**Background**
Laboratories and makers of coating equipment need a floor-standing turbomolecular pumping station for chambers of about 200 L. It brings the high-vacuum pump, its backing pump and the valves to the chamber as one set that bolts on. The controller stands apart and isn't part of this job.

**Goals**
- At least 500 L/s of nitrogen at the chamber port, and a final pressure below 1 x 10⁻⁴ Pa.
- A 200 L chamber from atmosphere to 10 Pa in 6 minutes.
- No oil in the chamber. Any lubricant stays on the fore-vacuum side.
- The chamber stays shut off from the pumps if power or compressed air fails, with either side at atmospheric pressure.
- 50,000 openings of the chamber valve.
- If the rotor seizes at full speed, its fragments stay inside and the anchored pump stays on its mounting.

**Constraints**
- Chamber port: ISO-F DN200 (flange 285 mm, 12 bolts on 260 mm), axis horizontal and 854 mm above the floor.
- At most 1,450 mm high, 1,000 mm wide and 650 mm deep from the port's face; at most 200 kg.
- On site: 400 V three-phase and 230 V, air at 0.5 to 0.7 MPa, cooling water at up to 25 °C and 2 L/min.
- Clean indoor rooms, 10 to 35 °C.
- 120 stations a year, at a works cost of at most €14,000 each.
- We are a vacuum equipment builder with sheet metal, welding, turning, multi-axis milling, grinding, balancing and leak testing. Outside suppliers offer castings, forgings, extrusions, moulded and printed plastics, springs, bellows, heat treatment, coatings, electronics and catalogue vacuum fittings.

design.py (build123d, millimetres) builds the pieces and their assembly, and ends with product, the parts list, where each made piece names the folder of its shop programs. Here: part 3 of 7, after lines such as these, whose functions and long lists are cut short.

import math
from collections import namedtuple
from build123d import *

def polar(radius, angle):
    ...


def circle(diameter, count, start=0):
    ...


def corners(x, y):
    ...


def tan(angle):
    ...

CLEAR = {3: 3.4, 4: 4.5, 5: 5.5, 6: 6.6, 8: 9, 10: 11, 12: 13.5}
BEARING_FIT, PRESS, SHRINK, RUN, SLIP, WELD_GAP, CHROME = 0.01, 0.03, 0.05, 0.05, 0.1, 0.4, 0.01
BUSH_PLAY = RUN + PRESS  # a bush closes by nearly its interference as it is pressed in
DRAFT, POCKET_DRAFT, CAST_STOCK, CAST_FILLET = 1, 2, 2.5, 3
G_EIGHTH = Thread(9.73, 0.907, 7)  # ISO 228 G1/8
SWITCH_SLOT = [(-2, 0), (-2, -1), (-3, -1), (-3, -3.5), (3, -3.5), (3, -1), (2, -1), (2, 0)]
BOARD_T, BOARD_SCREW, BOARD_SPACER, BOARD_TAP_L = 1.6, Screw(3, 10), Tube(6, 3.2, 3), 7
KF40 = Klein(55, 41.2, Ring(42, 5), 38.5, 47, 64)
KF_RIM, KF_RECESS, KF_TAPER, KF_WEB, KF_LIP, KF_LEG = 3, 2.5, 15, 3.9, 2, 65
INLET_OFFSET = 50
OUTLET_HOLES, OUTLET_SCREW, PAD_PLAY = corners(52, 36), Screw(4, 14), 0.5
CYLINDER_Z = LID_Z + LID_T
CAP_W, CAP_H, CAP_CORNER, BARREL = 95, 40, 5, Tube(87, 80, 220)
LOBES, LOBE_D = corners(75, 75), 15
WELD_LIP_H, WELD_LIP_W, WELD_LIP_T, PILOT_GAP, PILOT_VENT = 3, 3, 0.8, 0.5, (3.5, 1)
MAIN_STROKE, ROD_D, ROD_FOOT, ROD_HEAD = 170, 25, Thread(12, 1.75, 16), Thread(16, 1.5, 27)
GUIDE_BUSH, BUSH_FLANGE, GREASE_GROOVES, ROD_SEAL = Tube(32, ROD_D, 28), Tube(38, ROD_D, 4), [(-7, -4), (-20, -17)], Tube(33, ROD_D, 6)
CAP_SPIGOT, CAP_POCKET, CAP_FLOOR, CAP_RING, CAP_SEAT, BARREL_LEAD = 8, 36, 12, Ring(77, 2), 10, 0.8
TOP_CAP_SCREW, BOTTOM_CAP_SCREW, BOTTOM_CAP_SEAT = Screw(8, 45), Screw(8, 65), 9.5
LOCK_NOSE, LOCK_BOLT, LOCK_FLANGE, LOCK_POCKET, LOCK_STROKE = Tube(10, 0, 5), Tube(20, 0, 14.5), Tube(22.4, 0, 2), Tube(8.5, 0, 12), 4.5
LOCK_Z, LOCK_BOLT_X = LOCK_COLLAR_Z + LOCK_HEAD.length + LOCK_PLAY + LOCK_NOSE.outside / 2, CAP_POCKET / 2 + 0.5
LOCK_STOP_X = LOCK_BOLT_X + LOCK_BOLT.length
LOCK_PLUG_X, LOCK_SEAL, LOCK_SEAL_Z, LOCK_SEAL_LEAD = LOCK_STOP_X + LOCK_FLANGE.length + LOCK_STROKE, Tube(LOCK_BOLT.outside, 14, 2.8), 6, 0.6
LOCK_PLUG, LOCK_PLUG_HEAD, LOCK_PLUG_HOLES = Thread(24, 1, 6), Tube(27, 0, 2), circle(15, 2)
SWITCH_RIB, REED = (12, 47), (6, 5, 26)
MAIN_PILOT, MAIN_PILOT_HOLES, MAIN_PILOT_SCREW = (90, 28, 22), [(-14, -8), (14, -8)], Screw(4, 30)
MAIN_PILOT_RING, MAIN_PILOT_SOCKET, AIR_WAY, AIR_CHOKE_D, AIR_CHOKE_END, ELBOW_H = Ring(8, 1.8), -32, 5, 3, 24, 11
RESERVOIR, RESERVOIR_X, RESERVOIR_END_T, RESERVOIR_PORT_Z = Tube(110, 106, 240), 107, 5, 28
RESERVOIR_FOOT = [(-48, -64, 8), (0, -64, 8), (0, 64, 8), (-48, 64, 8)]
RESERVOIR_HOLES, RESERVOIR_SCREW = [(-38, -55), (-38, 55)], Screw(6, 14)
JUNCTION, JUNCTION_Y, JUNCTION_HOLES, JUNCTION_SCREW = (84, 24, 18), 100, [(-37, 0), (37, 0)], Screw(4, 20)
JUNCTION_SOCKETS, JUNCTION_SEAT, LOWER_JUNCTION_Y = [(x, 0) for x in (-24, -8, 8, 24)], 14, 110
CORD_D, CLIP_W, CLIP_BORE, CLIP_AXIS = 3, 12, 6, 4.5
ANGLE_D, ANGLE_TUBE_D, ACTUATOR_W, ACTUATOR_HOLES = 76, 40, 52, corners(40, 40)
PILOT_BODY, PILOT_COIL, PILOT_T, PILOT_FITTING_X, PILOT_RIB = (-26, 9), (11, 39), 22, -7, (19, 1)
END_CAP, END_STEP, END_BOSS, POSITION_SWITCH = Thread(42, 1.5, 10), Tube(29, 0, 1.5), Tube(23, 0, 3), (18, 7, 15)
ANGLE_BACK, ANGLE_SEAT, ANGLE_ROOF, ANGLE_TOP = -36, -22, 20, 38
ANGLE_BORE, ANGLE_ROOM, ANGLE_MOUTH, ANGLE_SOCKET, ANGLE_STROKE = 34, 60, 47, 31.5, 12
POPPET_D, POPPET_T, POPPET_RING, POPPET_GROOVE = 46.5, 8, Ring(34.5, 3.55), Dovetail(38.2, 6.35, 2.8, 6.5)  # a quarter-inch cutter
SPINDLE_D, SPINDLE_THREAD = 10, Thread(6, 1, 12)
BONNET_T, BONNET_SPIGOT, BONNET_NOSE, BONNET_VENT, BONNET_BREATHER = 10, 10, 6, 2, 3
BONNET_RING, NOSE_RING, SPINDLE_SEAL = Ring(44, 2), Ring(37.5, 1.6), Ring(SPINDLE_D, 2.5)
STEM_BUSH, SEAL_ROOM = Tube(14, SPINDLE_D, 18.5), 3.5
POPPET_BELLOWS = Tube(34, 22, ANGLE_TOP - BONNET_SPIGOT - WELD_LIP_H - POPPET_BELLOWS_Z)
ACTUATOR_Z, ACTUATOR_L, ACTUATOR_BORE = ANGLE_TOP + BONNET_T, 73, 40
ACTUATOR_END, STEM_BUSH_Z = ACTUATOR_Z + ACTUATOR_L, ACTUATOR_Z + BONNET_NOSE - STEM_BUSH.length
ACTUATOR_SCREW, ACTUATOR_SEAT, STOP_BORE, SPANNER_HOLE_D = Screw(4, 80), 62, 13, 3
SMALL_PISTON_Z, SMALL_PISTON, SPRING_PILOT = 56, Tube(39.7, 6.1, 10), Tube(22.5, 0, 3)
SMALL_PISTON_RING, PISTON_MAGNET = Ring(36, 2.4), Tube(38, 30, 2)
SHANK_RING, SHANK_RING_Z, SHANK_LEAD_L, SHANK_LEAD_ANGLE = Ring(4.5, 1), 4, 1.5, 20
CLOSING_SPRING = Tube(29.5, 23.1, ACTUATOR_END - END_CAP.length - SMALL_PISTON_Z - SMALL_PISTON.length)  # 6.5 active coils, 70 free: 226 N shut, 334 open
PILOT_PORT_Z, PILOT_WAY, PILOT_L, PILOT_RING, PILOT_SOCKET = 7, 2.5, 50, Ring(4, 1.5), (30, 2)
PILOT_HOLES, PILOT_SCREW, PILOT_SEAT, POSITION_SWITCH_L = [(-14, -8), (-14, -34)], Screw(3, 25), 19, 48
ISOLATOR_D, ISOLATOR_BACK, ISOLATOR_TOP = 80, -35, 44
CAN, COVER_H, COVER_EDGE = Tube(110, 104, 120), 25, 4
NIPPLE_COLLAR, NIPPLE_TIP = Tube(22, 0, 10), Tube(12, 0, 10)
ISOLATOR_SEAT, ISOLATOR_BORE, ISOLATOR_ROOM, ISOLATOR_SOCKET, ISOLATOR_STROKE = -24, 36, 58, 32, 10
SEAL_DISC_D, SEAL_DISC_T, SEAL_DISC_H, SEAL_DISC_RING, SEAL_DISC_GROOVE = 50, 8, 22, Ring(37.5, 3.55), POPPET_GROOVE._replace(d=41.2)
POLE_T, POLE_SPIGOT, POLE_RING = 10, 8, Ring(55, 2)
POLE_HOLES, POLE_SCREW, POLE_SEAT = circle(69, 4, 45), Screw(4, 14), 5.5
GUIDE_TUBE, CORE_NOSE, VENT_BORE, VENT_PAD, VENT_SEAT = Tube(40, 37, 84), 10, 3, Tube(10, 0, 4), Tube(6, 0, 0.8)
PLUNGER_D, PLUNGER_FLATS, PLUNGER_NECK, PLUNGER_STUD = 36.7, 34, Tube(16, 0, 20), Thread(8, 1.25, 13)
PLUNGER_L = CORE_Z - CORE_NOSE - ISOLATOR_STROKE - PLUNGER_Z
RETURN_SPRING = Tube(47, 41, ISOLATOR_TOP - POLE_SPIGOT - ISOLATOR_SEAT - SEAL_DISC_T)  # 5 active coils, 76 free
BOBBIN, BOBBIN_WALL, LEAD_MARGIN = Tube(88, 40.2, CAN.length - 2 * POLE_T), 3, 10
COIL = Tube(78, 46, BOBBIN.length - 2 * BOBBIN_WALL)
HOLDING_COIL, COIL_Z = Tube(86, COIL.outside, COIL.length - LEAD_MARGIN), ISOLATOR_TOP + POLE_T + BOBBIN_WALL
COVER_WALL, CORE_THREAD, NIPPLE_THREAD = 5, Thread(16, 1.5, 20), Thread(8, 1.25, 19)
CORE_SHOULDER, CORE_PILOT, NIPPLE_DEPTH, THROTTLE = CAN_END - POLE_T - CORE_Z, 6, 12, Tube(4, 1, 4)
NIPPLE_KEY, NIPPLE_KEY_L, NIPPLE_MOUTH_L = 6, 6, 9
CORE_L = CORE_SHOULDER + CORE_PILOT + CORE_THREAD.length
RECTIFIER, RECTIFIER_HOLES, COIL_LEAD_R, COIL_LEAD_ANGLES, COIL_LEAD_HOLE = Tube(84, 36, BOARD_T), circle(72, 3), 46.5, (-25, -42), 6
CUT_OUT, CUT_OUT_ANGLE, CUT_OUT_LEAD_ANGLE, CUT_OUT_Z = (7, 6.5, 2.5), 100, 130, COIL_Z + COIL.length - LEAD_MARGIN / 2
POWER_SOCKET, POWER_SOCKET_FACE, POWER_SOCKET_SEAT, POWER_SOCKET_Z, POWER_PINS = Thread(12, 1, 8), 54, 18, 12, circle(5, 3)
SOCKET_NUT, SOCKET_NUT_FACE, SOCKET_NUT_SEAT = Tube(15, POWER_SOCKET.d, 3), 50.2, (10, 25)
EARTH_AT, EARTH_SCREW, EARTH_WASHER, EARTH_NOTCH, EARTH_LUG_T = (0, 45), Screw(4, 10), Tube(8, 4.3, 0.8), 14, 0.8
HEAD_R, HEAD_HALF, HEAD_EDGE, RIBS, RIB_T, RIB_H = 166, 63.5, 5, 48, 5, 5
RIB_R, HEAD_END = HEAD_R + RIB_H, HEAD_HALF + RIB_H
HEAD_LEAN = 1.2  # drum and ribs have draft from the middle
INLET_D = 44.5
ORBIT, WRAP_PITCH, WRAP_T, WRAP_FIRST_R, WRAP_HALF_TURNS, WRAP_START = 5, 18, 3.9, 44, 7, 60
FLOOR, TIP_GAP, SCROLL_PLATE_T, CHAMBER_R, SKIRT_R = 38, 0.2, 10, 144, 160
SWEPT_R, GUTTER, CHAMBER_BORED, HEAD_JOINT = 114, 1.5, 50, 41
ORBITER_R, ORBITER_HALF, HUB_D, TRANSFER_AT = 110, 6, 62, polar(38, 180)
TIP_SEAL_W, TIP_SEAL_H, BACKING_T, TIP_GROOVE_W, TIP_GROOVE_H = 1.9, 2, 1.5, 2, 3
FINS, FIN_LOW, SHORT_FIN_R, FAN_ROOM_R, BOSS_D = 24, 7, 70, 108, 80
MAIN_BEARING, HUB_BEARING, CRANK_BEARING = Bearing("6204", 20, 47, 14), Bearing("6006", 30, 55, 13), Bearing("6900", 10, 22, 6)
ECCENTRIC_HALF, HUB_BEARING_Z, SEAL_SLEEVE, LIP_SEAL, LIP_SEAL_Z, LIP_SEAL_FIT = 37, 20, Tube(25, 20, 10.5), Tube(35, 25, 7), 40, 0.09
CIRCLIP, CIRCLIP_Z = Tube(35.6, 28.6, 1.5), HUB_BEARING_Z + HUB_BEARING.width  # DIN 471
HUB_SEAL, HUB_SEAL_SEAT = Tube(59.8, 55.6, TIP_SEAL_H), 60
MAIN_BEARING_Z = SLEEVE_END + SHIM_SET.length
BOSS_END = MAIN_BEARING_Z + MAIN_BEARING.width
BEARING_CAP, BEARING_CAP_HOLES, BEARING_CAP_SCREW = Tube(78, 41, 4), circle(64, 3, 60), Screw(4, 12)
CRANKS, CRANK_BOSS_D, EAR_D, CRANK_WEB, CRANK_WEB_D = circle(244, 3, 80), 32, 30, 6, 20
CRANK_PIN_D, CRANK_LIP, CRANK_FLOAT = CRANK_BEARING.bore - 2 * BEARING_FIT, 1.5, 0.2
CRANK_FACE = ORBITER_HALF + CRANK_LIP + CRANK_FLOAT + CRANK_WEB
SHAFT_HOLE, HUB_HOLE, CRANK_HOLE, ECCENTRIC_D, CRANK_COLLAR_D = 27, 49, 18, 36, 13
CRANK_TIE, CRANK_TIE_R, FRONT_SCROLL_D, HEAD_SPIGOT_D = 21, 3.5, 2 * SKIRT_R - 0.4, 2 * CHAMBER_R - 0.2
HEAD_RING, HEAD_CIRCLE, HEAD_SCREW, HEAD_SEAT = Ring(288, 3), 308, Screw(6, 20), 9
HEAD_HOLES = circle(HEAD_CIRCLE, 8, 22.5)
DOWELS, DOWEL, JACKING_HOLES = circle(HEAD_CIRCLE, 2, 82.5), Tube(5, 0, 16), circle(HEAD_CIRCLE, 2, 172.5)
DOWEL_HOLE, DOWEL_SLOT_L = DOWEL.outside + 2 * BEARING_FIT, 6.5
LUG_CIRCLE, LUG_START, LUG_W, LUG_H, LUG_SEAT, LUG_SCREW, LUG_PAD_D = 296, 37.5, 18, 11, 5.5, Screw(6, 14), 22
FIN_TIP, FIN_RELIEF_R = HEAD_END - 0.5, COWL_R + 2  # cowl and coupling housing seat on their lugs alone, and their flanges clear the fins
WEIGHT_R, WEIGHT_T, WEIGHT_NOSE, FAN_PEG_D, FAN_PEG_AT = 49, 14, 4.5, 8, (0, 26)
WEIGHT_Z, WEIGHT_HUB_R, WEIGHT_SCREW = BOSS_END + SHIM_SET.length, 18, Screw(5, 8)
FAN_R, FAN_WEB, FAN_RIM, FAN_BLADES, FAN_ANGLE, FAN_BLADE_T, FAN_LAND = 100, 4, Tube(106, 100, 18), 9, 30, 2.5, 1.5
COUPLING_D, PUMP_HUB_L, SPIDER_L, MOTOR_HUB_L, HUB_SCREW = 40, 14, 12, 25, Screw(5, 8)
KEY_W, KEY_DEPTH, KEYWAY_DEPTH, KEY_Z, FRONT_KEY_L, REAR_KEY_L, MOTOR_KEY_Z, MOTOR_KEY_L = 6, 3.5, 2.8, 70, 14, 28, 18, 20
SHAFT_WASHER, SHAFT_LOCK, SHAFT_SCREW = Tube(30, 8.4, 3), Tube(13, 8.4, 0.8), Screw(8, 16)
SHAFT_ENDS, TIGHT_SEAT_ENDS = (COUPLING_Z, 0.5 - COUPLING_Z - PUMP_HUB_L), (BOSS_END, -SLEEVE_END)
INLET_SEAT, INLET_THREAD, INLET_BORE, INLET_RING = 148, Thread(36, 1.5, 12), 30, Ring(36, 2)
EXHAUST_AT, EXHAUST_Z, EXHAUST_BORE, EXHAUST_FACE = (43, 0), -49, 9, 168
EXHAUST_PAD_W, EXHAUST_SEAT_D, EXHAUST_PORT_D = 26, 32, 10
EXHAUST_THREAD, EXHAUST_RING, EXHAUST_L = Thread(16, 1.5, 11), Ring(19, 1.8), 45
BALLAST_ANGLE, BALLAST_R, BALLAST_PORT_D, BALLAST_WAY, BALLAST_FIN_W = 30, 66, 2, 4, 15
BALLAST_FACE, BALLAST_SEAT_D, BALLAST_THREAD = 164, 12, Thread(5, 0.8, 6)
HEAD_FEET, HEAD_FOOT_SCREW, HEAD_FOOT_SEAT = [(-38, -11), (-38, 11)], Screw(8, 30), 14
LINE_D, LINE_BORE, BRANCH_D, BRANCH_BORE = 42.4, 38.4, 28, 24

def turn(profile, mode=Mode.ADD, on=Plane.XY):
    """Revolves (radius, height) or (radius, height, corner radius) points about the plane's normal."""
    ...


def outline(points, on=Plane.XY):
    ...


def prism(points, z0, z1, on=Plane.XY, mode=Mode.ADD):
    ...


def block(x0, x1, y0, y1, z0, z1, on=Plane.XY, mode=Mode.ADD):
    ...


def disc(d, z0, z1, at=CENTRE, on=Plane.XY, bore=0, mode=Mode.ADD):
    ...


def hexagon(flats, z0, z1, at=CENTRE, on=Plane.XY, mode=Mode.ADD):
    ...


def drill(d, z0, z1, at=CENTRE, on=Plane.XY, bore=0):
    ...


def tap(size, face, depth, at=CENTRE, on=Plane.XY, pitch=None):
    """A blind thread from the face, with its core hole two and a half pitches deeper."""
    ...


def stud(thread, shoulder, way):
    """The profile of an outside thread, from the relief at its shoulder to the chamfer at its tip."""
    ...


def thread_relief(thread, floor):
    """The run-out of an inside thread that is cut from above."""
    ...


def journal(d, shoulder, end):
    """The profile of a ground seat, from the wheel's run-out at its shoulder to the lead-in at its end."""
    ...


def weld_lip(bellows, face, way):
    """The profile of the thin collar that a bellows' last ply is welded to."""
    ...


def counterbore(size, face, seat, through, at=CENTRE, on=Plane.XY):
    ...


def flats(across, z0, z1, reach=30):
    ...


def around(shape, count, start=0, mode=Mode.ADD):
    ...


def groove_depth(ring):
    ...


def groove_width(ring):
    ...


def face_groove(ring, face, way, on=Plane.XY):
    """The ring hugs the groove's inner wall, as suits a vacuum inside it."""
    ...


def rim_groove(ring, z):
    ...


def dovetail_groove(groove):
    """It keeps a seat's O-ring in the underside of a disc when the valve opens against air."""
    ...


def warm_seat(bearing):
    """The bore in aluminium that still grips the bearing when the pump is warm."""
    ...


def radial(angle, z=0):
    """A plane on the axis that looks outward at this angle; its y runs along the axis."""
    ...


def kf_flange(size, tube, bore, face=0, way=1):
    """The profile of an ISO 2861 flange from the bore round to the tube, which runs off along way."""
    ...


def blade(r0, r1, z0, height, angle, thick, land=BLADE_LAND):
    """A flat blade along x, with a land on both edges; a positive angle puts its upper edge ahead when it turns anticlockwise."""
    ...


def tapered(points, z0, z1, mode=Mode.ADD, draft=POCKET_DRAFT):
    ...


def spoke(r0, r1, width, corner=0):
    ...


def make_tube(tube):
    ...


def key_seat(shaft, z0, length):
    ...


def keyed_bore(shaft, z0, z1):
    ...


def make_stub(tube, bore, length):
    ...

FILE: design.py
def make_cylinder_barrel():
    with BuildPart() as piece:
        with BuildSketch():
            Circle(BARREL.outside / 2)
            with Locations(*LOBES):
                Circle(LOBE_D / 2)
            for angle in (45, 135):
                Rectangle(2 * math.hypot(*LOBES[0]), 8, rotation=angle)
            Rectangle(*SWITCH_RIB, align=(Align.CENTER, Align.MIN))
            Circle(BARREL.bore / 2, mode=Mode.SUBTRACT)
            with Locations(*LOBES):
                Circle(3.4, mode=Mode.SUBTRACT)
        extrude(amount=BARREL.length)
        for end, way in ((0, 1), (BARREL.length, -1)):
            turn([(BARREL.bore / 2, end), (BARREL.bore / 2 + BARREL_LEAD, end), (BARREL.bore / 2, end + way * BARREL_LEAD * tan(60))], Mode.SUBTRACT)
        prism([(x, SWITCH_RIB[1] + y) for x, y in SWITCH_SLOT], 0, BARREL.length, mode=Mode.SUBTRACT)
        drill(BOTTOM_CAP_SCREW.size, 0, 18, LOBES)
        drill(TOP_CAP_SCREW.size, BARREL.length - 18, BARREL.length, LOBES)
    return piece.part


def cylinder_cap():
    """What both caps share, from the outer face toward the barrel."""
    spigot, top = (BARREL.bore - SLIP) / 2, CAP_H + CAP_SPIGOT
    with BuildSketch() as square:
        Rectangle(CAP_W, CAP_W)
        chamfer(square.vertices(), CAP_CORNER)
    extrude(square.sketch, CAP_H)
    turn([(0, CAP_H), (spigot, CAP_H), (spigot, top - 1), (spigot - 0.6, top), (0, top)])
    rim_groove(CAP_RING, CAP_H + CAP_SPIGOT / 2)
    drill(CAP_POCKET, CAP_FLOOR, top)


def make_bottom_cap():
    rear, lock, bolt = radial(90, CAP_H / 2), radial(0, LOCK_Z - CYLINDER_Z), LOCK_BOLT.outside / 2
    with BuildPart() as piece:
        cylinder_cap()
        drill(ROD_D + 0.5, 0, CAP_H)
        drill(BUSH_FLANGE.outside, 0, BUSH_FLANGE.length + SLIP)
        drill(ROD_SEAL.outside, 0, BUSH_FLANGE.length + ROD_SEAL.length)
        drill(CLEAR[BOTTOM_CAP_SCREW.size], 0, CAP_H, LOBES)
        drill(AIR_WAY, AIR_CHOKE_END, CAP_W, on=rear)
        drill(AIR_CHOKE_D, 0, AIR_CHOKE_END, on=rear)  # the bolt is back before the pressure has risen enough to load it
        tap(MAIN_PILOT_SCREW.size, CAP_W / 2, -10, MAIN_PILOT_HOLES, rear)
        drill(LOCK_BOLT.outside, 0, LOCK_STOP_X, on=lock)
        turn([(bolt, LOCK_STOP_X), (bolt + LOCK_SEAL_LEAD, LOCK_STOP_X), (bolt, LOCK_STOP_X - LOCK_SEAL_LEAD * tan(60))], Mode.SUBTRACT, lock)
        drill(LOCK_PLUG.d - LOCK_PLUG.pitch, LOCK_STOP_X, CAP_W, on=lock)
        drill(LOCK_PLUG.d, LOCK_PLUG_X - 1.5 * LOCK_PLUG.pitch, CAP_W, on=lock)
        drill(LOCK_PLUG_HEAD.outside, LOCK_PLUG_X + LOCK_PLUG.length, CAP_W, on=lock)
    return piece.part


def make_top_cap():
    rear = radial(270, CAP_H / 2)
    with BuildPart() as piece:
        cylinder_cap()
        counterbore(TOP_CAP_SCREW.size, 0, CAP_SEAT, CAP_H, LOBES)
        drill(AIR_WAY, 0, CAP_W, on=rear)
        tap(G_EIGHTH.d, CAP_W / 2, -9, on=rear, pitch=G_EIGHTH.pitch)
    return piece.part


def make_air_elbow():
    with BuildPart() as piece:
        disc(G_EIGHTH.d, -G_EIGHTH.length, 0)
        hexagon(14, 0, 4)
        disc(13, 4, ELBOW_H + 7)
        disc(12, 0, 22, on=radial(270, ELBOW_H))
        drill(4, -G_EIGHTH.length, ELBOW_H + 3)
        drill(3.5, 0, 22, on=radial(270, ELBOW_H))
    return piece.part


def make_main_pilot():
    """One outlet seals on the bottom cap; the other outlet, the supply and the coil's socket point upward."""
    length, high, thick = MAIN_PILOT
    upward = radial(90, ELBOW_H)
    with BuildPart() as piece:
        block(-length / 2, 19, -high / 2, high / 2, 0, thick)
        block(19, length / 2, 2 - high / 2, high / 2 - 2, 1, thick - 1)
        disc(12, 0, high / 2 + 16, [(0, 0), (30, 0)], upward)
        drill(4, high / 2, high / 2 + 16, [(0, 0), (30, 0)], upward)
        disc(8, 0, high / 2 + 6, [(MAIN_PILOT_SOCKET, 0)], upward)
        drill(AIR_WAY, 0, 8)
        face_groove(MAIN_PILOT_RING, 0, 1)
        drill(CLEAR[MAIN_PILOT_SCREW.size], 0, thick, MAIN_PILOT_HOLES)
    return piece.part


def make_air_reservoir():
    """It stands on the lid beside the cylinder; the outlet at its rear points upward, and the non-return inlet faces the front."""
    r, top, port = RESERVOIR.outside / 2, RESERVOIR.length, RESERVOIR_PORT_Z
    bore, floor, roof = RESERVOIR.bore / 2, RESERVOIR_END_T, RESERVOIR.length - RESERVOIR_END_T
    rear, front = radial(90, port), radial(270, port)
    with BuildPart() as piece:
        turn([(0, 0), (r, 0), (r, top, 20), (0, top)])
        prism(RESERVOIR_FOOT, 0, RESERVOIR_END_T)
        turn([(0, floor), (bore, floor), (bore, roof, 18), (0, roof)], Mode.SUBTRACT)
        disc(13, r - 1, r + ELBOW_H + 7, on=rear)
        disc(12, port, port + 22, [(0, r + ELBOW_H)])
        disc(13, r - 1, r + 20, on=front)
        drill(4, r - 3, r + ELBOW_H + 3, on=rear)
        drill(3.5, port, port + 22, [(0, r + ELBOW_H)])
        drill(4, r - 3, r + 20, on=front)
        drill(CLEAR[RESERVOIR_SCREW.size], 0, RESERVOIR_END_T, RESERVOIR_HOLES)
    return piece.part


def make_reed_switch():
    wide, high, length = REED
    with BuildPart() as piece:
        prism(SWITCH_SLOT, -length / 2, length / 2)
        block(-wide / 2, wide / 2, 0, high, -length / 2, length / 2)
    return piece.part


def make_junction_box():
    with BuildPart() as piece:
        prism([(x, y, 3) for x, y in corners(*JUNCTION[:2])], 0, JUNCTION[2])
        disc(9, 0, JUNCTION[2] + 3, JUNCTION_SOCKETS)
        disc(12, 0, JUNCTION[1] / 2 + 12, on=radial(90, JUNCTION[2] / 2))
        counterbore(JUNCTION_SCREW.size, JUNCTION[2], JUNCTION_SEAT, 0, JUNCTION_HOLES)
    return piece.part


def make_cable_clip(bore):
    with BuildPart() as piece:
        prism([(x, y, 2) for x, y in corners(CLIP_W, CLIP_W)], 0, 1)
        disc(CLIP_BORE + 2, -CLIP_W / 4, CLIP_W / 4, on=radial(90, CLIP_AXIS), bore=bore)
        block(-1, 1, -CLIP_W, CLIP_W, CLIP_AXIS, 2 * CLIP_AXIS, mode=Mode.SUBTRACT)
    return piece.part


# ======== Angle valves

def make_angle_body():
    with BuildPart() as piece:
        turn([*kf_flange(KF40, ANGLE_TUBE_D, ANGLE_BORE, -KF_LEG), (ANGLE_TUBE_D / 2, ANGLE_BACK), (ANGLE_D / 2, ANGLE_BACK, 3), (ANGLE_D / 2, ANGLE_TOP),
              (ANGLE_MOUTH / 2 + 0.6, ANGLE_TOP), (ANGLE_MOUTH / 2, ANGLE_TOP - 1.5), (ANGLE_MOUTH / 2, ANGLE_ROOF), (ANGLE_ROOM / 2, ANGLE_ROOF),
              (ANGLE_ROOM / 2, ANGLE_SEAT), (ANGLE_BORE / 2, ANGLE_SEAT)])
        drill(ANGLE_BORE, 0, ANGLE_D, on=radial(270))
        drill(ANGLE_TUBE_D + SLIP, ANGLE_SOCKET, ANGLE_D, on=radial(270))
        tap(ACTUATOR_SCREW.size, ANGLE_TOP, -10, ACTUATOR_HOLES)
    return piece.part


def make_angle_stub():
    return make_stub(ANGLE_TUBE_D, ANGLE_BORE, KF_LEG - ANGLE_SOCKET)


def make_poppet():
    r, shoulder = (SPINDLE_D - BUSH_PLAY) / 2, SMALL_PISTON_Z - ANGLE_SEAT
    neck = shoulder + SMALL_PISTON.length
    with BuildPart() as piece:
        turn([(0, 0), (POPPET_D / 2, 0), (POPPET_D / 2, POPPET_T), *weld_lip(POPPET_BELLOWS, POPPET_T, 1), (r, POPPET_T + WELD_LIP_H), (r, shoulder - 1.5),
              (r - 0.5, shoulder), (SPINDLE_THREAD.d / 2, shoulder), (SPINDLE_THREAD.d / 2, neck), *stud(SPINDLE_THREAD, neck, 1), (0, neck + SPINDLE_THREAD.length)])
        rim_groove(SHANK_RING, shoulder + SHANK_RING_Z)
        dovetail_groove(POPPET_GROOVE)
    return piece.part


def make_poppet_bellows():
    """The envelope of an edge-welded bellows."""
    return make_tube(POPPET_BELLOWS)


def make_bonnet():
    foot, top = -BONNET_SPIGOT - WELD_LIP_H, BONNET_T + BONNET_NOSE
    with BuildPart() as piece:
        disc(ANGLE_D, 0, BONNET_T)
        disc(ANGLE_MOUTH - SLIP, -BONNET_SPIGOT, 0)
        disc(ACTUATOR_BORE - SLIP, BONNET_T, top)
        turn([(0, -BONNET_SPIGOT), *weld_lip(POPPET_BELLOWS, -BONNET_SPIGOT, -1), (0, foot)])
        rim_groove(BONNET_RING, -BONNET_SPIGOT / 2)
        rim_groove(NOSE_RING, BONNET_T + BONNET_NOSE / 2)
        drill(SPINDLE_D + 2 * SLIP, foot, top)
        drill(STEM_BUSH.outside, STEM_BUSH_Z - SEAL_ROOM - ANGLE_TOP, top)
        drill(CLEAR[ACTUATOR_SCREW.size], 0, BONNET_T, ACTUATOR_HOLES)
        # the inside of the bellows breathes through two drillings
        drill(BONNET_VENT, foot, BONNET_T / 2, [(0, 9.5)])
        drill(BONNET_BREATHER, 8.2, ANGLE_D, on=radial(90, BONNET_T / 2))
    return piece.part


def make_stem_bush():
    return make_tube(STEM_BUSH._replace(outside=STEM_BUSH.outside + PRESS))


def make_small_piston():
    """The mouth of its bore is a cone that leads in the O-ring on the poppet's shank."""
    bore = SMALL_PISTON.bore / 2
    with BuildPart() as piece:
        disc(SMALL_PISTON.outside, 0, SMALL_PISTON.length)
        disc(SPRING_PILOT.outside, 0, SMALL_PISTON.length + SPRING_PILOT.length)
        drill(SMALL_PISTON.bore, 0, SMALL_PISTON.length + SPRING_PILOT.length)
        turn([(bore, 0), (bore + SHANK_LEAD_L * tan(SHANK_LEAD_ANGLE), 0), (bore, SHANK_LEAD_L)], Mode.SUBTRACT)
        rim_groove(SMALL_PISTON_RING, SMALL_PISTON.length / 2)
        drill(ACTUATOR_BORE, SMALL_PISTON.length - PISTON_MAGNET.length, SMALL_PISTON.length, bore=PISTON_MAGNET.bore - SLIP)
    return piece.part


def make_closing_spring():
    return make_tube(CLOSING_SPRING)


PILOT_FACE = Plane((0, ACTUATOR_W / 2, PILOT_PORT_Z), (1, 0, 0), (0, 1, 0))


def make_actuator_barrel():
    bore = ACTUATOR_BORE / 2
    with BuildPart() as piece:
        prism([(x, y, 3) for x, y in corners(ACTUATOR_W, ACTUATOR_W)], 0, ACTUATOR_L)
        prism([(x, -ACTUATOR_W / 2 - y) for x, y in SWITCH_SLOT], 0, ACTUATOR_L, mode=Mode.SUBTRACT)
        turn([(0, 0), (bore + BARREL_LEAD / 2, 0), (bore, BARREL_LEAD), (bore, ACTUATOR_L), (0, ACTUATOR_L)], Mode.SUBTRACT)
        drill(END_CAP.d, ACTUATOR_L - END_CAP.length, ACTUATOR_L)
        thread_relief(END_CAP, ACTUATOR_L - END_CAP.length)
        counterbore(ACTUATOR_SCREW.size, ACTUATOR_L, ACTUATOR_SEAT, 0, ACTUATOR_HOLES)
        drill(PILOT_WAY, 0, -10, on=PILOT_FACE)
        tap(PILOT_SCREW.size, 0, -7, PILOT_HOLES, PILOT_FACE)
    return piece.part


def make_actuator_cap():
    """Its sleeve guides the spring and stops the piston; the spanner holes vent the spring's room."""
    stop = SPRING_PILOT.length + ANGLE_STROKE - CLOSING_SPRING.length
    with BuildPart() as piece:
        disc(END_CAP.d, 0, END_CAP.length)
        chamfer(piece.edges().filter_by(GeomType.CIRCLE), 0.6)
        for boss in (END_STEP, END_BOSS):
            disc(boss.outside, END_CAP.length, END_CAP.length + boss.length)
        disc(SPRING_PILOT.outside - 1.5, stop, 0, bore=STOP_BORE)
        drill(SPANNER_HOLE_D, 0, END_CAP.length, circle(33, 2))
    return piece.part


def make_pilot_valve():
    """Its origin is the outlet, which seals on the actuator's side."""
    end, coil = 6 - PILOT_L, Plane((0, -20, PILOT_T / 2), (0, 1, 0), (1, 0, 0))
    supply, top = Plane((PILOT_FITTING_X, end, PILOT_T / 2), (0, 0, 1), (0, -1, 0)), PILOT_T + PILOT_RIB[1]
    with BuildPart() as piece:
        block(*PILOT_BODY, end, end + PILOT_L, 0, PILOT_T)
        block(PILOT_FITTING_X - PILOT_RIB[0] / 2, PILOT_FITTING_X + PILOT_RIB[0] / 2, end, end + PILOT_L, PILOT_T, top)
        prism([(x, y, 1.5) for x, y in corners(28, PILOT_T - 0.5)], *PILOT_COIL, coil)
        disc(10, 0, PILOT_COIL[1] + 3, on=coil)
        disc(8, -20, PILOT_SOCKET[1], [(-PILOT_SOCKET[0], 0)], radial(90, PILOT_T / 2))  # the coil's M8 socket faces the rear
        hexagon(17, 0, 7, on=supply)
        disc(13, 7, 18, on=supply)
        drill(6, 4, 18, on=supply)
        drill(PILOT_WAY, 0, 8)
        face_groove(PILOT_RING, 0, 1)
        counterbore(PILOT_SCREW.size, top, PILOT_SEAT, 0, PILOT_HOLES)
    return piece.part


def make_position_switch():
    """It slides into the actuator's slot until its head lies on the end face."""
    wide, thick, head = POSITION_SWITCH
    with BuildPart() as piece:
        prism(SWITCH_SLOT, -POSITION_SWITCH_L, 0)
        block(-wide / 2, wide / 2, 0, thick, -POSITION_SWITCH_L, 0)
        prism([(x, y + thick - head / 2, 2) for x, y in corners(wide, head)], 0, 12)
        drill(8, 5, 12, [(0, thick - head / 2)])
    return piece.part


# ======== Isolation valve

def make_isolator_body():
    with BuildPart() as piece:
        turn([*kf_flange(KF40, LINE_D, ISOLATOR_BORE, -KF_LEG), (LINE_D / 2, ISOLATOR_BACK), (ISOLATOR_D / 2, ISOLATOR_BACK), (ISOLATOR_D / 2, ISOLATOR_TOP),
              (ISOLATOR_ROOM / 2 + 0.6, ISOLATOR_TOP), (ISOLATOR_ROOM / 2, ISOLATOR_TOP - 1.5), (ISOLATOR_ROOM / 2, ISOLATOR_SEAT), (ISOLATOR_BORE / 2, ISOLATOR_SEAT)])
        drill(ISOLATOR_BORE, 0, ISOLATOR_D, on=radial(270))
        drill(INLET_D + SLIP, ISOLATOR_SOCKET, ISOLATOR_D, on=radial(270))
        tap(POLE_SCREW.size, ISOLATOR_TOP, -10, POLE_HOLES)
    return piece.part


def make_isolator_stub():
    return make_stub(INLET_D, ISOLATOR_BORE, KF_LEG - ISOLATOR_SOCKET)


def make_sealing_disc():
    with BuildPart() as piece:
        disc(SEAL_DISC_D, 0, SEAL_DISC_T)
        disc(RETURN_SPRING.bore - 1, SEAL_DISC_T, SEAL_DISC_H)
        dovetail_groove(SEAL_DISC_GROOVE)
        tap(PLUNGER_STUD.d, SEAL_DISC_H, -PLUNGER_STUD.length - 2)
    return piece.part


def make_plunger():
    r, neck = PLUNGER_D / 2, PLUNGER_NECK.outside / 2
    with BuildPart() as piece:
        turn([(0, -PLUNGER_STUD.length), *stud(PLUNGER_STUD, 0, -1)[::-1], (neck, 0), (neck, PLUNGER_NECK.length), (r, PLUNGER_NECK.length + 6),
              (r, PLUNGER_L - 1), (r - 1, PLUNGER_L), (0, PLUNGER_L)])
        drill(VENT_PAD.outside + SLIP, PLUNGER_L - VENT_PAD.length, PLUNGER_L)
        flats(PLUNGER_FLATS, 0, PLUNGER_L)  # vent air passes along the flats
    return piece.part


def make_vent_pad():
    return make_tube(VENT_PAD)


def make_return_spring():
    return make_tube(RETURN_SPRING)

def make_front_pole():
    with BuildPart() as piece:
        disc(CAN.bore - SLIP, 0, POLE_T)
        disc(ISOLATOR_ROOM - SLIP, -POLE_SPIGOT, 0)
        drill(GUIDE_TUBE.outside + RUN, -POLE_SPIGOT, POLE_T)
        rim_groove(POLE_RING, -POLE_SPIGOT / 2)
        counterbore(POLE_SCREW.size, POLE_T, POLE_SEAT, 0, POLE_HOLES)
    return piece.part


def make_guide_tube():
    return make_tube(GUIDE_TUBE)


def make_fixed_core():
    neck = CORE_SHOULDER + CORE_PILOT
    with BuildPart() as piece:
        disc(GUIDE_TUBE.outside, 0, CORE_SHOULDER)
        disc(GUIDE_TUBE.bore - RUN, -CORE_NOSE, 0)
        disc(VENT_SEAT.outside, -CORE_NOSE - VENT_SEAT.length, 0)
        disc(CORE_THREAD.d, CORE_SHOULDER, neck)
        turn([(0, neck), *stud(CORE_THREAD, neck, 1), (0, CORE_L)])
        drill(VENT_BORE, -CORE_NOSE - VENT_SEAT.length, CORE_L)
        drill(2 * VENT_BORE, CORE_NOSE, CORE_L)
        tap(NIPPLE_THREAD.d, CORE_L, -NIPPLE_DEPTH)
    return piece.part


def make_bobbin():
    with BuildPart() as piece:
        disc(BOBBIN.outside, 0, BOBBIN.length, bore=BOBBIN.bore)
        drill(BOBBIN.outside, BOBBIN_WALL, BOBBIN_WALL + COIL.length, bore=COIL.bore)
    return piece.part


def make_solenoid_coil():
    """It pulls the plunger in alone, with 5,900 ampere-turns."""
    return make_tube(COIL)


def make_holding_coil():
    """Wound over the pulling coil; the two in series hold the plunger with 850 ampere-turns and 8 W."""
    return make_tube(HOLDING_COIL)


def make_thermal_fuse():
    """Bedded on the pulling coil, it opens the live lead if that coil ever stays on."""
    wide, high, thick = CUT_OUT
    with BuildPart() as piece:
        prism([(x, y, 1) for x, y in corners(wide, high)], COIL.outside / 2 - 1, COIL.outside / 2 + thick, radial(0))
        drill(COIL.outside, -high, high)
    return piece.part


def make_coil_can():
    return make_tube(CAN)


def make_rear_pole():
    with BuildPart() as piece:
        disc(CAN.bore - SLIP, 0, POLE_T, bore=CORE_THREAD.d + 0.25)
        drill(BOARD_SCREW.size, 0, POLE_T, RECTIFIER_HOLES)
        drill(EARTH_SCREW.size, 0, POLE_T, [EARTH_AT])
        drill(COIL_LEAD_HOLE, 0, POLE_T, [polar(COIL_LEAD_R, angle) for angle in (*COIL_LEAD_ANGLES, CUT_OUT_LEAD_ANGLE)])
    return piece.part


def make_rectifier_board():
    """Fuse, surge guard and bridge, and a timer that bypasses the holding coil while the plunger pulls in."""
    with BuildPart() as piece:
        disc(RECTIFIER.outside, 0, BOARD_T, bore=RECTIFIER.bore)
        drill(BOARD_SPACER.bore, 0, BOARD_T, RECTIFIER_HOLES)
        drill(EARTH_NOTCH, 0, BOARD_T, [EARTH_AT])
    return piece.part


def socket_nut_seat():
    depth, width = SOCKET_NUT_SEAT
    return outline(spoke(-SOCKET_NUT_FACE, depth - SOCKET_NUT_FACE, width, 3.5))


def make_coil_cover():
    r, rear = CAN.outside / 2, radial(180, POWER_SOCKET_Z)
    with BuildPart() as piece:
        turn([(r - COVER_WALL, 0), (r, 0), (r, COVER_H, COVER_EDGE), (0, COVER_H), (0, COVER_H - COVER_WALL), (r - COVER_WALL, COVER_H - COVER_WALL)])
        drill(NIPPLE_THREAD.d + 0.2, 0, COVER_H)
        drill(POWER_SOCKET_SEAT, POWER_SOCKET_FACE, CAN.outside, on=rear)
        extrude(socket_nut_seat(), COVER_H - COVER_WALL, dir=(0, 0, 1), mode=Mode.SUBTRACT)
        drill(POWER_SOCKET.d + 2 * SLIP, r - 2 * COVER_WALL, CAN.outside, on=rear)
    return piece.part


def make_power_socket():
    with BuildPart() as piece:
        disc(POWER_SOCKET.d, -POWER_SOCKET.length, 16)
        hexagon(15, 0, 5)
        drill(9.5, 7, 16)
        disc(1.5, 7, 14, POWER_PINS)
    return piece.part


def make_vent_nipple():
    """It screws into the core and holds the cover over the mains, so it takes a hex key to undo."""
    tip, end = -NIPPLE_THREAD.length, NIPPLE_COLLAR.length + NIPPLE_TIP.length
    with BuildPart() as piece:
        turn([(0, 0), *stud(NIPPLE_THREAD, 0, -1), (0, tip)])
        disc(NIPPLE_COLLAR.outside, 0, NIPPLE_COLLAR.length)
        disc(NIPPLE_TIP.outside, 0, end)
        drill(NIPPLE_KEY, end - NIPPLE_MOUTH_L, end)
        hexagon(NIPPLE_KEY + RUN, end - NIPPLE_KEY_L, end, mode=Mode.SUBTRACT)
        drill(THROTTLE.outside, tip + THROTTLE.length, end)
        drill(THROTTLE.bore, tip, 0)  # the throttle lets the disc seat before air fills the body
    return piece.part


# ======== Scroll pump

def spiral(width, start):
    """The outline of a wrap: half circles about two centres, opening anticlockwise, with round ends."""
    shift = WRAP_PITCH / 4
    radii = [WRAP_FIRST_R + k * WRAP_PITCH / 2 for k in range(WRAP_HALF_TURNS)]
    with BuildSketch(Plane.XY.rotated((0, 0, start))) as sketch:
        with BuildLine():
            for k, radius in enumerate(radii):
                for flank in (-width / 2, width / 2):
                    CenterArc((shift if k % 2 else -shift, 0), radius + flank, 180 * (k % 2), 180)
            for x in (radii[0] - shift, -radii[-1] - shift):
                CenterArc((x, 0), width / 2, 180, 180)
        make_face()
    return sketch.sketch


def wall(sketch, z0, z1, mode=Mode.ADD):
    extrude(Pos(0, 0, z0) * sketch, z1 - z0, dir=(0, 0, 1), mode=mode)


def wrap(root, facing, start):
    """A wrap from its plate to just short of the facing plate, with the groove for its tip seal."""
    way = math.copysign(1, facing - root)
    wall(spiral(WRAP_T, start), root, facing - way * TIP_GAP)
    wall(spiral(TIP_GROOVE_W, start), facing - way * TIP_GROOVE_H, facing, Mode.SUBTRACT)


def cooling_fin(r0, r1, root, tip):
    """A drafted fin, filleted into a strip of the plate that it stands on."""
    margin, sunk = 2 * CAST_FILLET, root - math.copysign(1, tip - root)
    with BuildPart() as fin:
        wall(outline(spoke(r0 - margin, r1 + 2 * margin, RIB_T + 2 * margin)), sunk, root)
        tapered(spoke(r0, r1 + margin, RIB_T), root, tip, draft=DRAFT)
        fillet(fin.faces().filter_by_position(Axis.Z, root - SLIP, root + SLIP)[0].inner_wires()[0].edges(), CAST_FILLET)
        split(bisect_by=Plane((r1, 0, root), z_dir=(1, 0, math.copysign(tan(DRAFT), tip - root))), keep=Keep.BOTTOM)
    return fin.part


def scroll_back(side, reach):
    """Bearing boss, cooling fins and lug pads on the back of a fixed scroll, as cast."""
    back, tip, r = FLOOR + SCROLL_PLATE_T, HEAD_END + CAST_STOCK, BOSS_D / 2
    room, boss = FAN_ROOM_R - CAST_STOCK, BOSS_END + CAST_STOCK
    for k, start in enumerate((r - CAST_FILLET, SHORT_FIN_R)):
        around(cooling_fin(start, reach, side * back, side * tip), FINS // 2, k * 360 / FINS)
    turn([(0, side * (back + FIN_LOW)), (room - 1, side * (back + FIN_LOW), CAST_FILLET), (room, side * tip), (0, side * tip)], Mode.SUBTRACT)
    turn([(0, side * back), (r + 2 * CAST_FILLET, side * back), (r + 1, side * (back + 1), CAST_FILLET), (r, side * boss), (0, side * boss)])
    pad = spoke((LUG_CIRCLE - LUG_W) / 2, reach, LUG_W, CAST_FILLET)
    around(tapered(pad, side * back, side * (HEAD_END - LUG_H + CAST_STOCK), Mode.PRIVATE), 4, side * LUG_START)


def lug_seats(side):
    with BuildSketch() as sketch:
        with PolarLocations(0, 4, side * LUG_START):
            add(outline(spoke(LUG_CIRCLE / 2 - LUG_W, (LUG_CIRCLE + LUG_PAD_D) / 2, LUG_PAD_D, 6.5)))
    return sketch.sketch


def scroll_bores(side):
    """What is machined on the back of a fixed scroll."""
    beyond = side * (HEAD_END + CAST_STOCK)
    drill(2 * FAN_ROOM_R, side * BOSS_END, beyond)
    drill(2 * FIN_RELIEF_R, side * FIN_TIP, beyond)
    drill(SHAFT_HOLE, side * FLOOR, side * BOSS_END)
    drill(LIP_SEAL.outside, side * LIP_SEAL_Z, side * BOSS_END)
    drill(warm_seat(MAIN_BEARING), side * MAIN_BEARING_Z, side * BOSS_END)
    tap(BEARING_CAP_SCREW.size, side * BOSS_END, -side * 10, BEARING_CAP_HOLES)
    wall(lug_seats(side), side * (HEAD_END - LUG_H), beyond, Mode.SUBTRACT)
    tap(LUG_SCREW.size, side * (HEAD_END - LUG_H), -side * 10, circle(LUG_CIRCLE, 4, side * LUG_START))


INLET_AXIS = Plane((-INLET_OFFSET, 0, 0), (1, 0, 0), (0, 1, 0))
RIB_TIPS = [(0, -HEAD_END), (RIB_R, -HEAD_END, HEAD_EDGE + RIB_H), (RIB_R, HEAD_END, HEAD_EDGE + RIB_H), (0, HEAD_END)]


def drum_rib():
    with BuildPart() as casting:
        for side in (1, -1):
            tapered(spoke(SKIRT_R - 0.5, RIB_R + CAST_STOCK, RIB_T + HEAD_LEAN), 0, side * (HEAD_END + CAST_STOCK), draft=DRAFT)
    return casting.part


def drum_casting():
    """The drum as cast, without its ribs and its wrap."""
    back, floor, lean = FLOOR + SCROLL_PLATE_T, CAST_STOCK - FLOOR, HEAD_LEAN
    skirt, chamber = SKIRT_R - CAST_STOCK, CHAMBER_R - CAST_STOCK
    with BuildPart() as casting:
        turn([(0, floor), (0, -back), (SKIRT_R - 1, -back, CAST_FILLET), (SKIRT_R, -HEAD_HALF), (HEAD_R - lean / 2, -HEAD_HALF, HEAD_EDGE), (HEAD_R + lean / 2, 0),
              (HEAD_R - lean / 2, HEAD_HALF, HEAD_EDGE), (skirt, HEAD_HALF), (skirt - 1, HEAD_JOINT + CAST_STOCK, CAST_FILLET), (chamber, HEAD_JOINT + CAST_STOCK),
              (chamber - 2.5, -FLOOR - GUTTER, CAST_FILLET), (SWEPT_R, -FLOOR - GUTTER), (SWEPT_R - CAST_STOCK - GUTTER, floor)])
        scroll_back(-1, SKIRT_R + 2)
        # the exhaust's way lies in a thick fin, which ends in a pad
        tapered(spoke(BOSS_D / 2 - 4, SKIRT_R, 2 * EXHAUST_BORE), -back, EXHAUST_Z - EXHAUST_BORE)
        tapered(spoke(CHAMBER_R + 1, RIB_R + CAST_STOCK, EXHAUST_PAD_W + 2 * lean), 0, -HEAD_HALF, draft=DRAFT)
        # the gas ballast's way lies in another
        around(tapered(spoke(BOSS_D / 2 - 4, SKIRT_R, BALLAST_FIN_W), -back, EXHAUST_Z - BALLAST_FIN_W / 2, Mode.PRIVATE), 1, BALLAST_ANGLE)
    return casting.part


def make_scroll_housing():
    """The drum with the fixed scroll on the motor's side; x points to the rear and y up."""
    exhaust, ballast = radial(0, EXHAUST_Z), radial(BALLAST_ANGLE, EXHAUST_Z)
    with BuildPart() as turned_rib:
        add(drum_rib())
        turn(RIB_TIPS, Mode.INTERSECT)
    with BuildPart() as piece:
        add(drum_casting())
        turn(RIB_TIPS, Mode.INTERSECT)
        drill(2 * SKIRT_R, HEAD_JOINT, HEAD_END)
        drill(2 * CHAMBER_R, FLOOR - CHAMBER_BORED, HEAD_JOINT)
        drill(2 * SWEPT_R, -FLOOR, 0)
        wrap(-FLOOR, -ORBITER_HALF, WRAP_START)
        scroll_bores(-1)
        face_groove(HEAD_RING, HEAD_JOINT, -1)
        tap(HEAD_SCREW.size, HEAD_JOINT, -13, HEAD_HOLES)
        drill(DOWEL.outside - BEARING_FIT, HEAD_JOINT - DOWEL.length / 2, HEAD_JOINT, DOWELS)
        drill(EXHAUST_PORT_D, -FLOOR, EXHAUST_Z - EXHAUST_PORT_D / 2, [EXHAUST_AT])
        drill(EXHAUST_BORE, EXHAUST_AT[0], EXHAUST_FACE, on=exhaust)
        tap(HEAD_FOOT_SCREW.size, RIB_R, -19, [(y, x) for x, y in HEAD_FEET], radial(270))
        around(turned_rib.part, RIBS)
        drill(EXHAUST_SEAT_D, EXHAUST_FACE, RIB_R, on=exhaust)
        tap(EXHAUST_THREAD.d, EXHAUST_FACE, -EXHAUST_THREAD.length - 2, on=exhaust, pitch=EXHAUST_THREAD.pitch)
        # ballast air enters a pocket that is already shut off from the inlet, and carries water vapour out
        drill(BALLAST_SEAT_D, BALLAST_FACE, RIB_R + 1, on=ballast)
        tap(BALLAST_THREAD.d, BALLAST_FACE, -BALLAST_THREAD.length - 2, on=ballast)
        drill(BALLAST_WAY, BALLAST_R - BALLAST_PORT_D, BALLAST_FACE, on=ballast)
        drill(BALLAST_PORT_D, -FLOOR, EXHAUST_Z, [polar(BALLAST_R, BALLAST_ANGLE)])
        drill(INLET_D + PAD_PLAY, INLET_SEAT, RIB_R, on=INLET_AXIS)
        drill(INLET_RING.bore + 2 * groove_width(INLET_RING), INLET_SEAT - groove_depth(INLET_RING), INLET_SEAT, on=INLET_AXIS)
        drill(INLET_THREAD.d, SWEPT_R, INLET_SEAT, on=INLET_AXIS)
    return piece.part


def crank_bosses():
    """The boss that stands nearest the wrap is tied to its idle flank."""
    x, y = CRANKS[1]
    with BuildSketch() as sketch:
        add(spiral(WRAP_T, WRAP_START))
        with Locations(*CRANKS):
            Circle(CRANK_BOSS_D / 2)
        with Locations(Pos(x, y) * Rot(0, 0, math.degrees(math.atan2(y, x)))):
            Rectangle(CRANK_TIE, CRANK_TIE / 2, align=(Align.MAX, Align.CENTER))
        offset(amount=CRANK_TIE_R)
        offset(amount=-CRANK_TIE_R)
    return sketch.sketch


def front_plate():
    """The front scroll as cast, without its wrap and its crank bosses."""
    back, rim, r = FLOOR + SCROLL_PLATE_T, HEAD_JOINT + SCROLL_PLATE_T, FRONT_SCROLL_D / 2 + CAST_STOCK
    turn([(0, FLOOR - CAST_STOCK), (r + 0.5, FLOOR - CAST_STOCK), (r, rim), (CHAMBER_R, rim), (CHAMBER_R - SCROLL_PLATE_T, back), (0, back)])
    scroll_back(1, SKIRT_R + 2)


def dowel_slot():
    """One dowel sets the front scroll's place; the other lies in a slot that points at the first, and sets only its angle."""
    x, y = DOWELS[1]
    with BuildSketch() as sketch:
        with Locations((x, y)):
            SlotOverall(DOWEL_SLOT_L, DOWEL_HOLE, rotation=math.degrees(math.atan2(y, x)))
    return sketch.sketch


def make_front_scroll():
    """The second fixed scroll, which closes the drum and carries the pin cranks; it shares the drum's origin."""
    rim, crank_seat = HEAD_JOINT + SCROLL_PLATE_T, CRANK_FACE + 2 * CRANK_BEARING.width
    with BuildPart() as piece:
        front_plate()
        disc(FRONT_SCROLL_D, FLOOR, HEAD_END, mode=Mode.INTERSECT)
        drill(FRONT_SCROLL_D, FLOOR, HEAD_JOINT, bore=HEAD_SPIGOT_D)
        wrap(FLOOR, ORBITER_HALF, WRAP_START)
        wall(crank_bosses(), CRANK_FACE, FLOOR)
        drill(warm_seat(CRANK_BEARING), CRANK_FACE, crank_seat, CRANKS)
        drill(CRANK_HOLE, CRANK_FACE, crank_seat + 2, CRANKS)
        scroll_bores(1)
        counterbore(HEAD_SCREW.size, rim, HEAD_JOINT + HEAD_SEAT, FLOOR, HEAD_HOLES)
        drill(DOWEL_HOLE, FLOOR, rim, DOWELS[:1])
        wall(dowel_slot(), FLOOR, rim, Mode.SUBTRACT)
        drill(HEAD_SCREW.size, FLOOR, rim, JACKING_HOLES)  # two screws in these threads push it off for new tip seals
    return piece.part


def orbiter_plate():
    with BuildSketch() as plate:
        Circle(ORBITER_R)
        for x, y in CRANKS:
            SlotCenterPoint((x / 2, y / 2), (x, y), EAR_D)
        fillet(plate.vertices().filter_by(lambda v: abs(math.hypot(v.X, v.Y) - ORBITER_R) < 0.01 and abs(v.Y) > 0.01), 8)
    return plate.sketch


def make_orbiting_scroll():
    end = FLOOR - TIP_GAP
    with BuildPart() as piece:
        extrude(orbiter_plate(), ORBITER_HALF, both=True)
        disc(HUB_D, -end, end)
        for side in (1, -1):
            wrap(side * ORBITER_HALF, side * FLOOR, WRAP_START + 180)
            drill(warm_seat(HUB_BEARING), side * HUB_BEARING_Z, side * end)
            drill(HUB_SEAL_SEAT, side * (FLOOR - TIP_GROOVE_H), side * end)
        drill(HUB_HOLE, -end, end)
        drill(warm_seat(CRANK_BEARING), CRANK_LIP - ORBITER_HALF, ORBITER_HALF, CRANKS)
        drill(CRANK_HOLE, -ORBITER_HALF, ORBITER_HALF, CRANKS)
        drill(EXHAUST_BORE, -ORBITER_HALF, ORBITER_HALF, [TRANSFER_AT])  # the front side discharges through the plate
    return piece.part


def make_tip_seal():
    with BuildPart() as piece:
        wall(spiral(TIP_SEAL_W, 0), 0, TIP_SEAL_H)
    return piece.part


def make_seal_backing():
    """Foam under a tip seal: squeezed by a third, it keeps the seal on the facing plate as it wears."""
    with BuildPart() as piece:
        wall(spiral(TIP_SEAL_W, 0), 0, BACKING_T)
    return piece.part


def make_hub_seal():
    """It lies in a seat in the hub's end and runs on the fixed scroll like a tip seal, so that dust and water stay out of the bearing."""
    return make_tube(HUB_SEAL)


def make_hub_backing():
    """Foam on the floor of a hub seal's seat, squeezed by a third."""
    return make_tube(HUB_SEAL._replace(length=BACKING_T))


def make_eccentric_shaft():
    """Each tight seat has a pilot before it. The rear main bearing floats on its pilot: the load turns with the shaft, so that ring doesn't creep."""
    throw = [(0, -ORBIT)]
    with BuildPart() as piece:
        for side, end, seat_end in zip((1, -1), SHAFT_ENDS, TIGHT_SEAT_ENDS):
            seat = journal(MAIN_BEARING.bore + BEARING_FIT, side * ECCENTRIC_HALF, seat_end)[:4]
            pilot = journal(MAIN_BEARING.bore - 2 * BEARING_FIT, side * ECCENTRIC_HALF, end)[3:]
            turn([(0, side * ECCENTRIC_HALF), *seat, (pilot[0][0], seat[-1][1]), *pilot, (0, end)])
        disc(HUB_BEARING.bore - RUN, -ECCENTRIC_HALF, ECCENTRIC_HALF, throw)
        disc(HUB_BEARING.bore + BEARING_FIT, -CIRCLIP_Z, CIRCLIP_Z, throw)
        disc(ECCENTRIC_D, -HUB_BEARING_Z, HUB_BEARING_Z, throw)
        for side in (1, -1):
            drill(ECCENTRIC_D, side * CIRCLIP_Z, side * (CIRCLIP_Z + CIRCLIP.length + SLIP), throw, bore=CIRCLIP.bore)
        key_seat(MAIN_BEARING.bore, KEY_Z, FRONT_KEY_L)
        key_seat(MAIN_BEARING.bore, -KEY_Z - REAR_KEY_L, REAR_KEY_L)
        tap(SHAFT_SCREW.size, SHAFT_ENDS[0], -15)
    return piece.part


def crank_pin(shoulder, way):
    """The profile of a seat for two bearings, with the collar that they stop on."""
    end = shoulder + way * 2 * CRANK_BEARING.width
    return [(0, shoulder - way), (CRANK_COLLAR_D / 2, shoulder - way), (CRANK_COLLAR_D / 2, shoulder), *journal(CRANK_PIN_D, shoulder, end), (0, end)]


def make_pin_crank():
    """Its origin is on the journal's shoulder; the pin lies one orbit radius toward -y."""
    with BuildPart() as piece:
        disc(CRANK_WEB_D, 1 - CRANK_WEB, -1, [(0, -ORBIT / 2)])
        turn(crank_pin(0, 1))
        turn(crank_pin(-CRANK_WEB, -1), on=Plane((0, -ORBIT, 0)))
    return piece.part


def make_seal_sleeve():
    return make_tube(SEAL_SLEEVE._replace(bore=SEAL_SLEEVE.bore - BEARING_FIT))


def make_bearing_cap():
    size = BEARING_CAP_SCREW.size
    with BuildPart() as piece:
        disc(BEARING_CAP.outside, 0, BEARING_CAP.length, bore=BEARING_CAP.bore)
        with Locations(*[(x, y, BEARING_CAP.length) for x, y in BEARING_CAP_HOLES]):
            CounterSinkHole(CLEAR[size] / 2, 1.12 * size, counter_sink_angle=90)
    return piece.part


WEIGHT_SCREW_FACE = radial(270, WEIGHT_NOSE + WEIGHT_T / 2).offset(WEIGHT_HUB_R)


def make_counterweight():
    end = WEIGHT_NOSE + WEIGHT_T
    with BuildPart() as piece:
        with BuildSketch(Plane.XY.offset(WEIGHT_NOSE)) as sketch:
            Circle(WEIGHT_R)
            split(bisect_by=Plane.XZ, keep=Keep.BOTTOM)
            Circle(WEIGHT_HUB_R)
            fillet(sketch.vertices(), 4)
        extrude(amount=WEIGHT_T)
        disc(28, 0, WEIGHT_NOSE)
        keyed_bore(MAIN_BEARING.bore, 0, end)
        drill(FAN_PEG_D, 0, end, [FAN_PEG_AT])
        drill(WEIGHT_SCREW.size, 0, -WEIGHT_HUB_R, on=WEIGHT_SCREW_FACE)
    return piece.part


def make_front_fan():
    """It blows toward its rim's open side, onto the scroll's fins."""
    low = FAN_WEB - FAN_RIM.length
    with BuildPart() as piece:
        disc(FAN_RIM.outside, low, FAN_WEB)
        around(blade(FAN_RIM.bore / 2 - 4, FAN_R + 1, low, FAN_RIM.length, -FAN_ANGLE, FAN_BLADE_T, FAN_LAND), FAN_BLADES)
        disc(2 * FAN_R, low - 1, FAN_WEB + 1, mode=Mode.INTERSECT)
        drill(FAN_RIM.bore, low, 0)
        disc(FAN_PEG_D - 0.3, -6, 0, [FAN_PEG_AT])  # the counterweight drives it by this peg
        keyed_bore(MAIN_BEARING.bore + 0.2, 0, FAN_WEB)
    return piece.part


def make_rear_fan():
    with BuildPart() as piece:
        add(make_front_fan())
        mirror(about=Plane.XY, mode=Mode.REPLACE)
    return piece.part


def jaws(z0, z1, start, mode=Mode.ADD):
    with BuildSketch(Plane.XY.offset(z0)) as sketch:
        for k in range(3):
            Polygon((0, 0), polar(COUPLING_D, start + 120 * k - 15), polar(COUPLING_D, start + 120 * k + 15), align=None)
        Circle(11, mode=Mode.SUBTRACT)
        Circle(COUPLING_D / 2, mode=Mode.INTERSECT)
    extrude(sketch.sketch, z1 - z0, dir=(0, 0, 1), mode=mode)


def make_coupling_hub(shaft, length):
    with BuildPart() as piece:
        disc(COUPLING_D, -length, 0)
        keyed_bore(shaft, -length, 0)
        jaws(0, SPIDER_L - 1, 0)
        drill(HUB_SCREW.size, 0, COUPLING_D, on=radial(90, -PUMP_HUB_L / 2))
    return piece.part


def make_spider():
    with BuildPart() as piece:
        disc(COUPLING_D - 0.5, 0, SPIDER_L, bore=14)
        for start in (0, 60):
            jaws(0, SPIDER_L, start, Mode.SUBTRACT)
    return piece.part
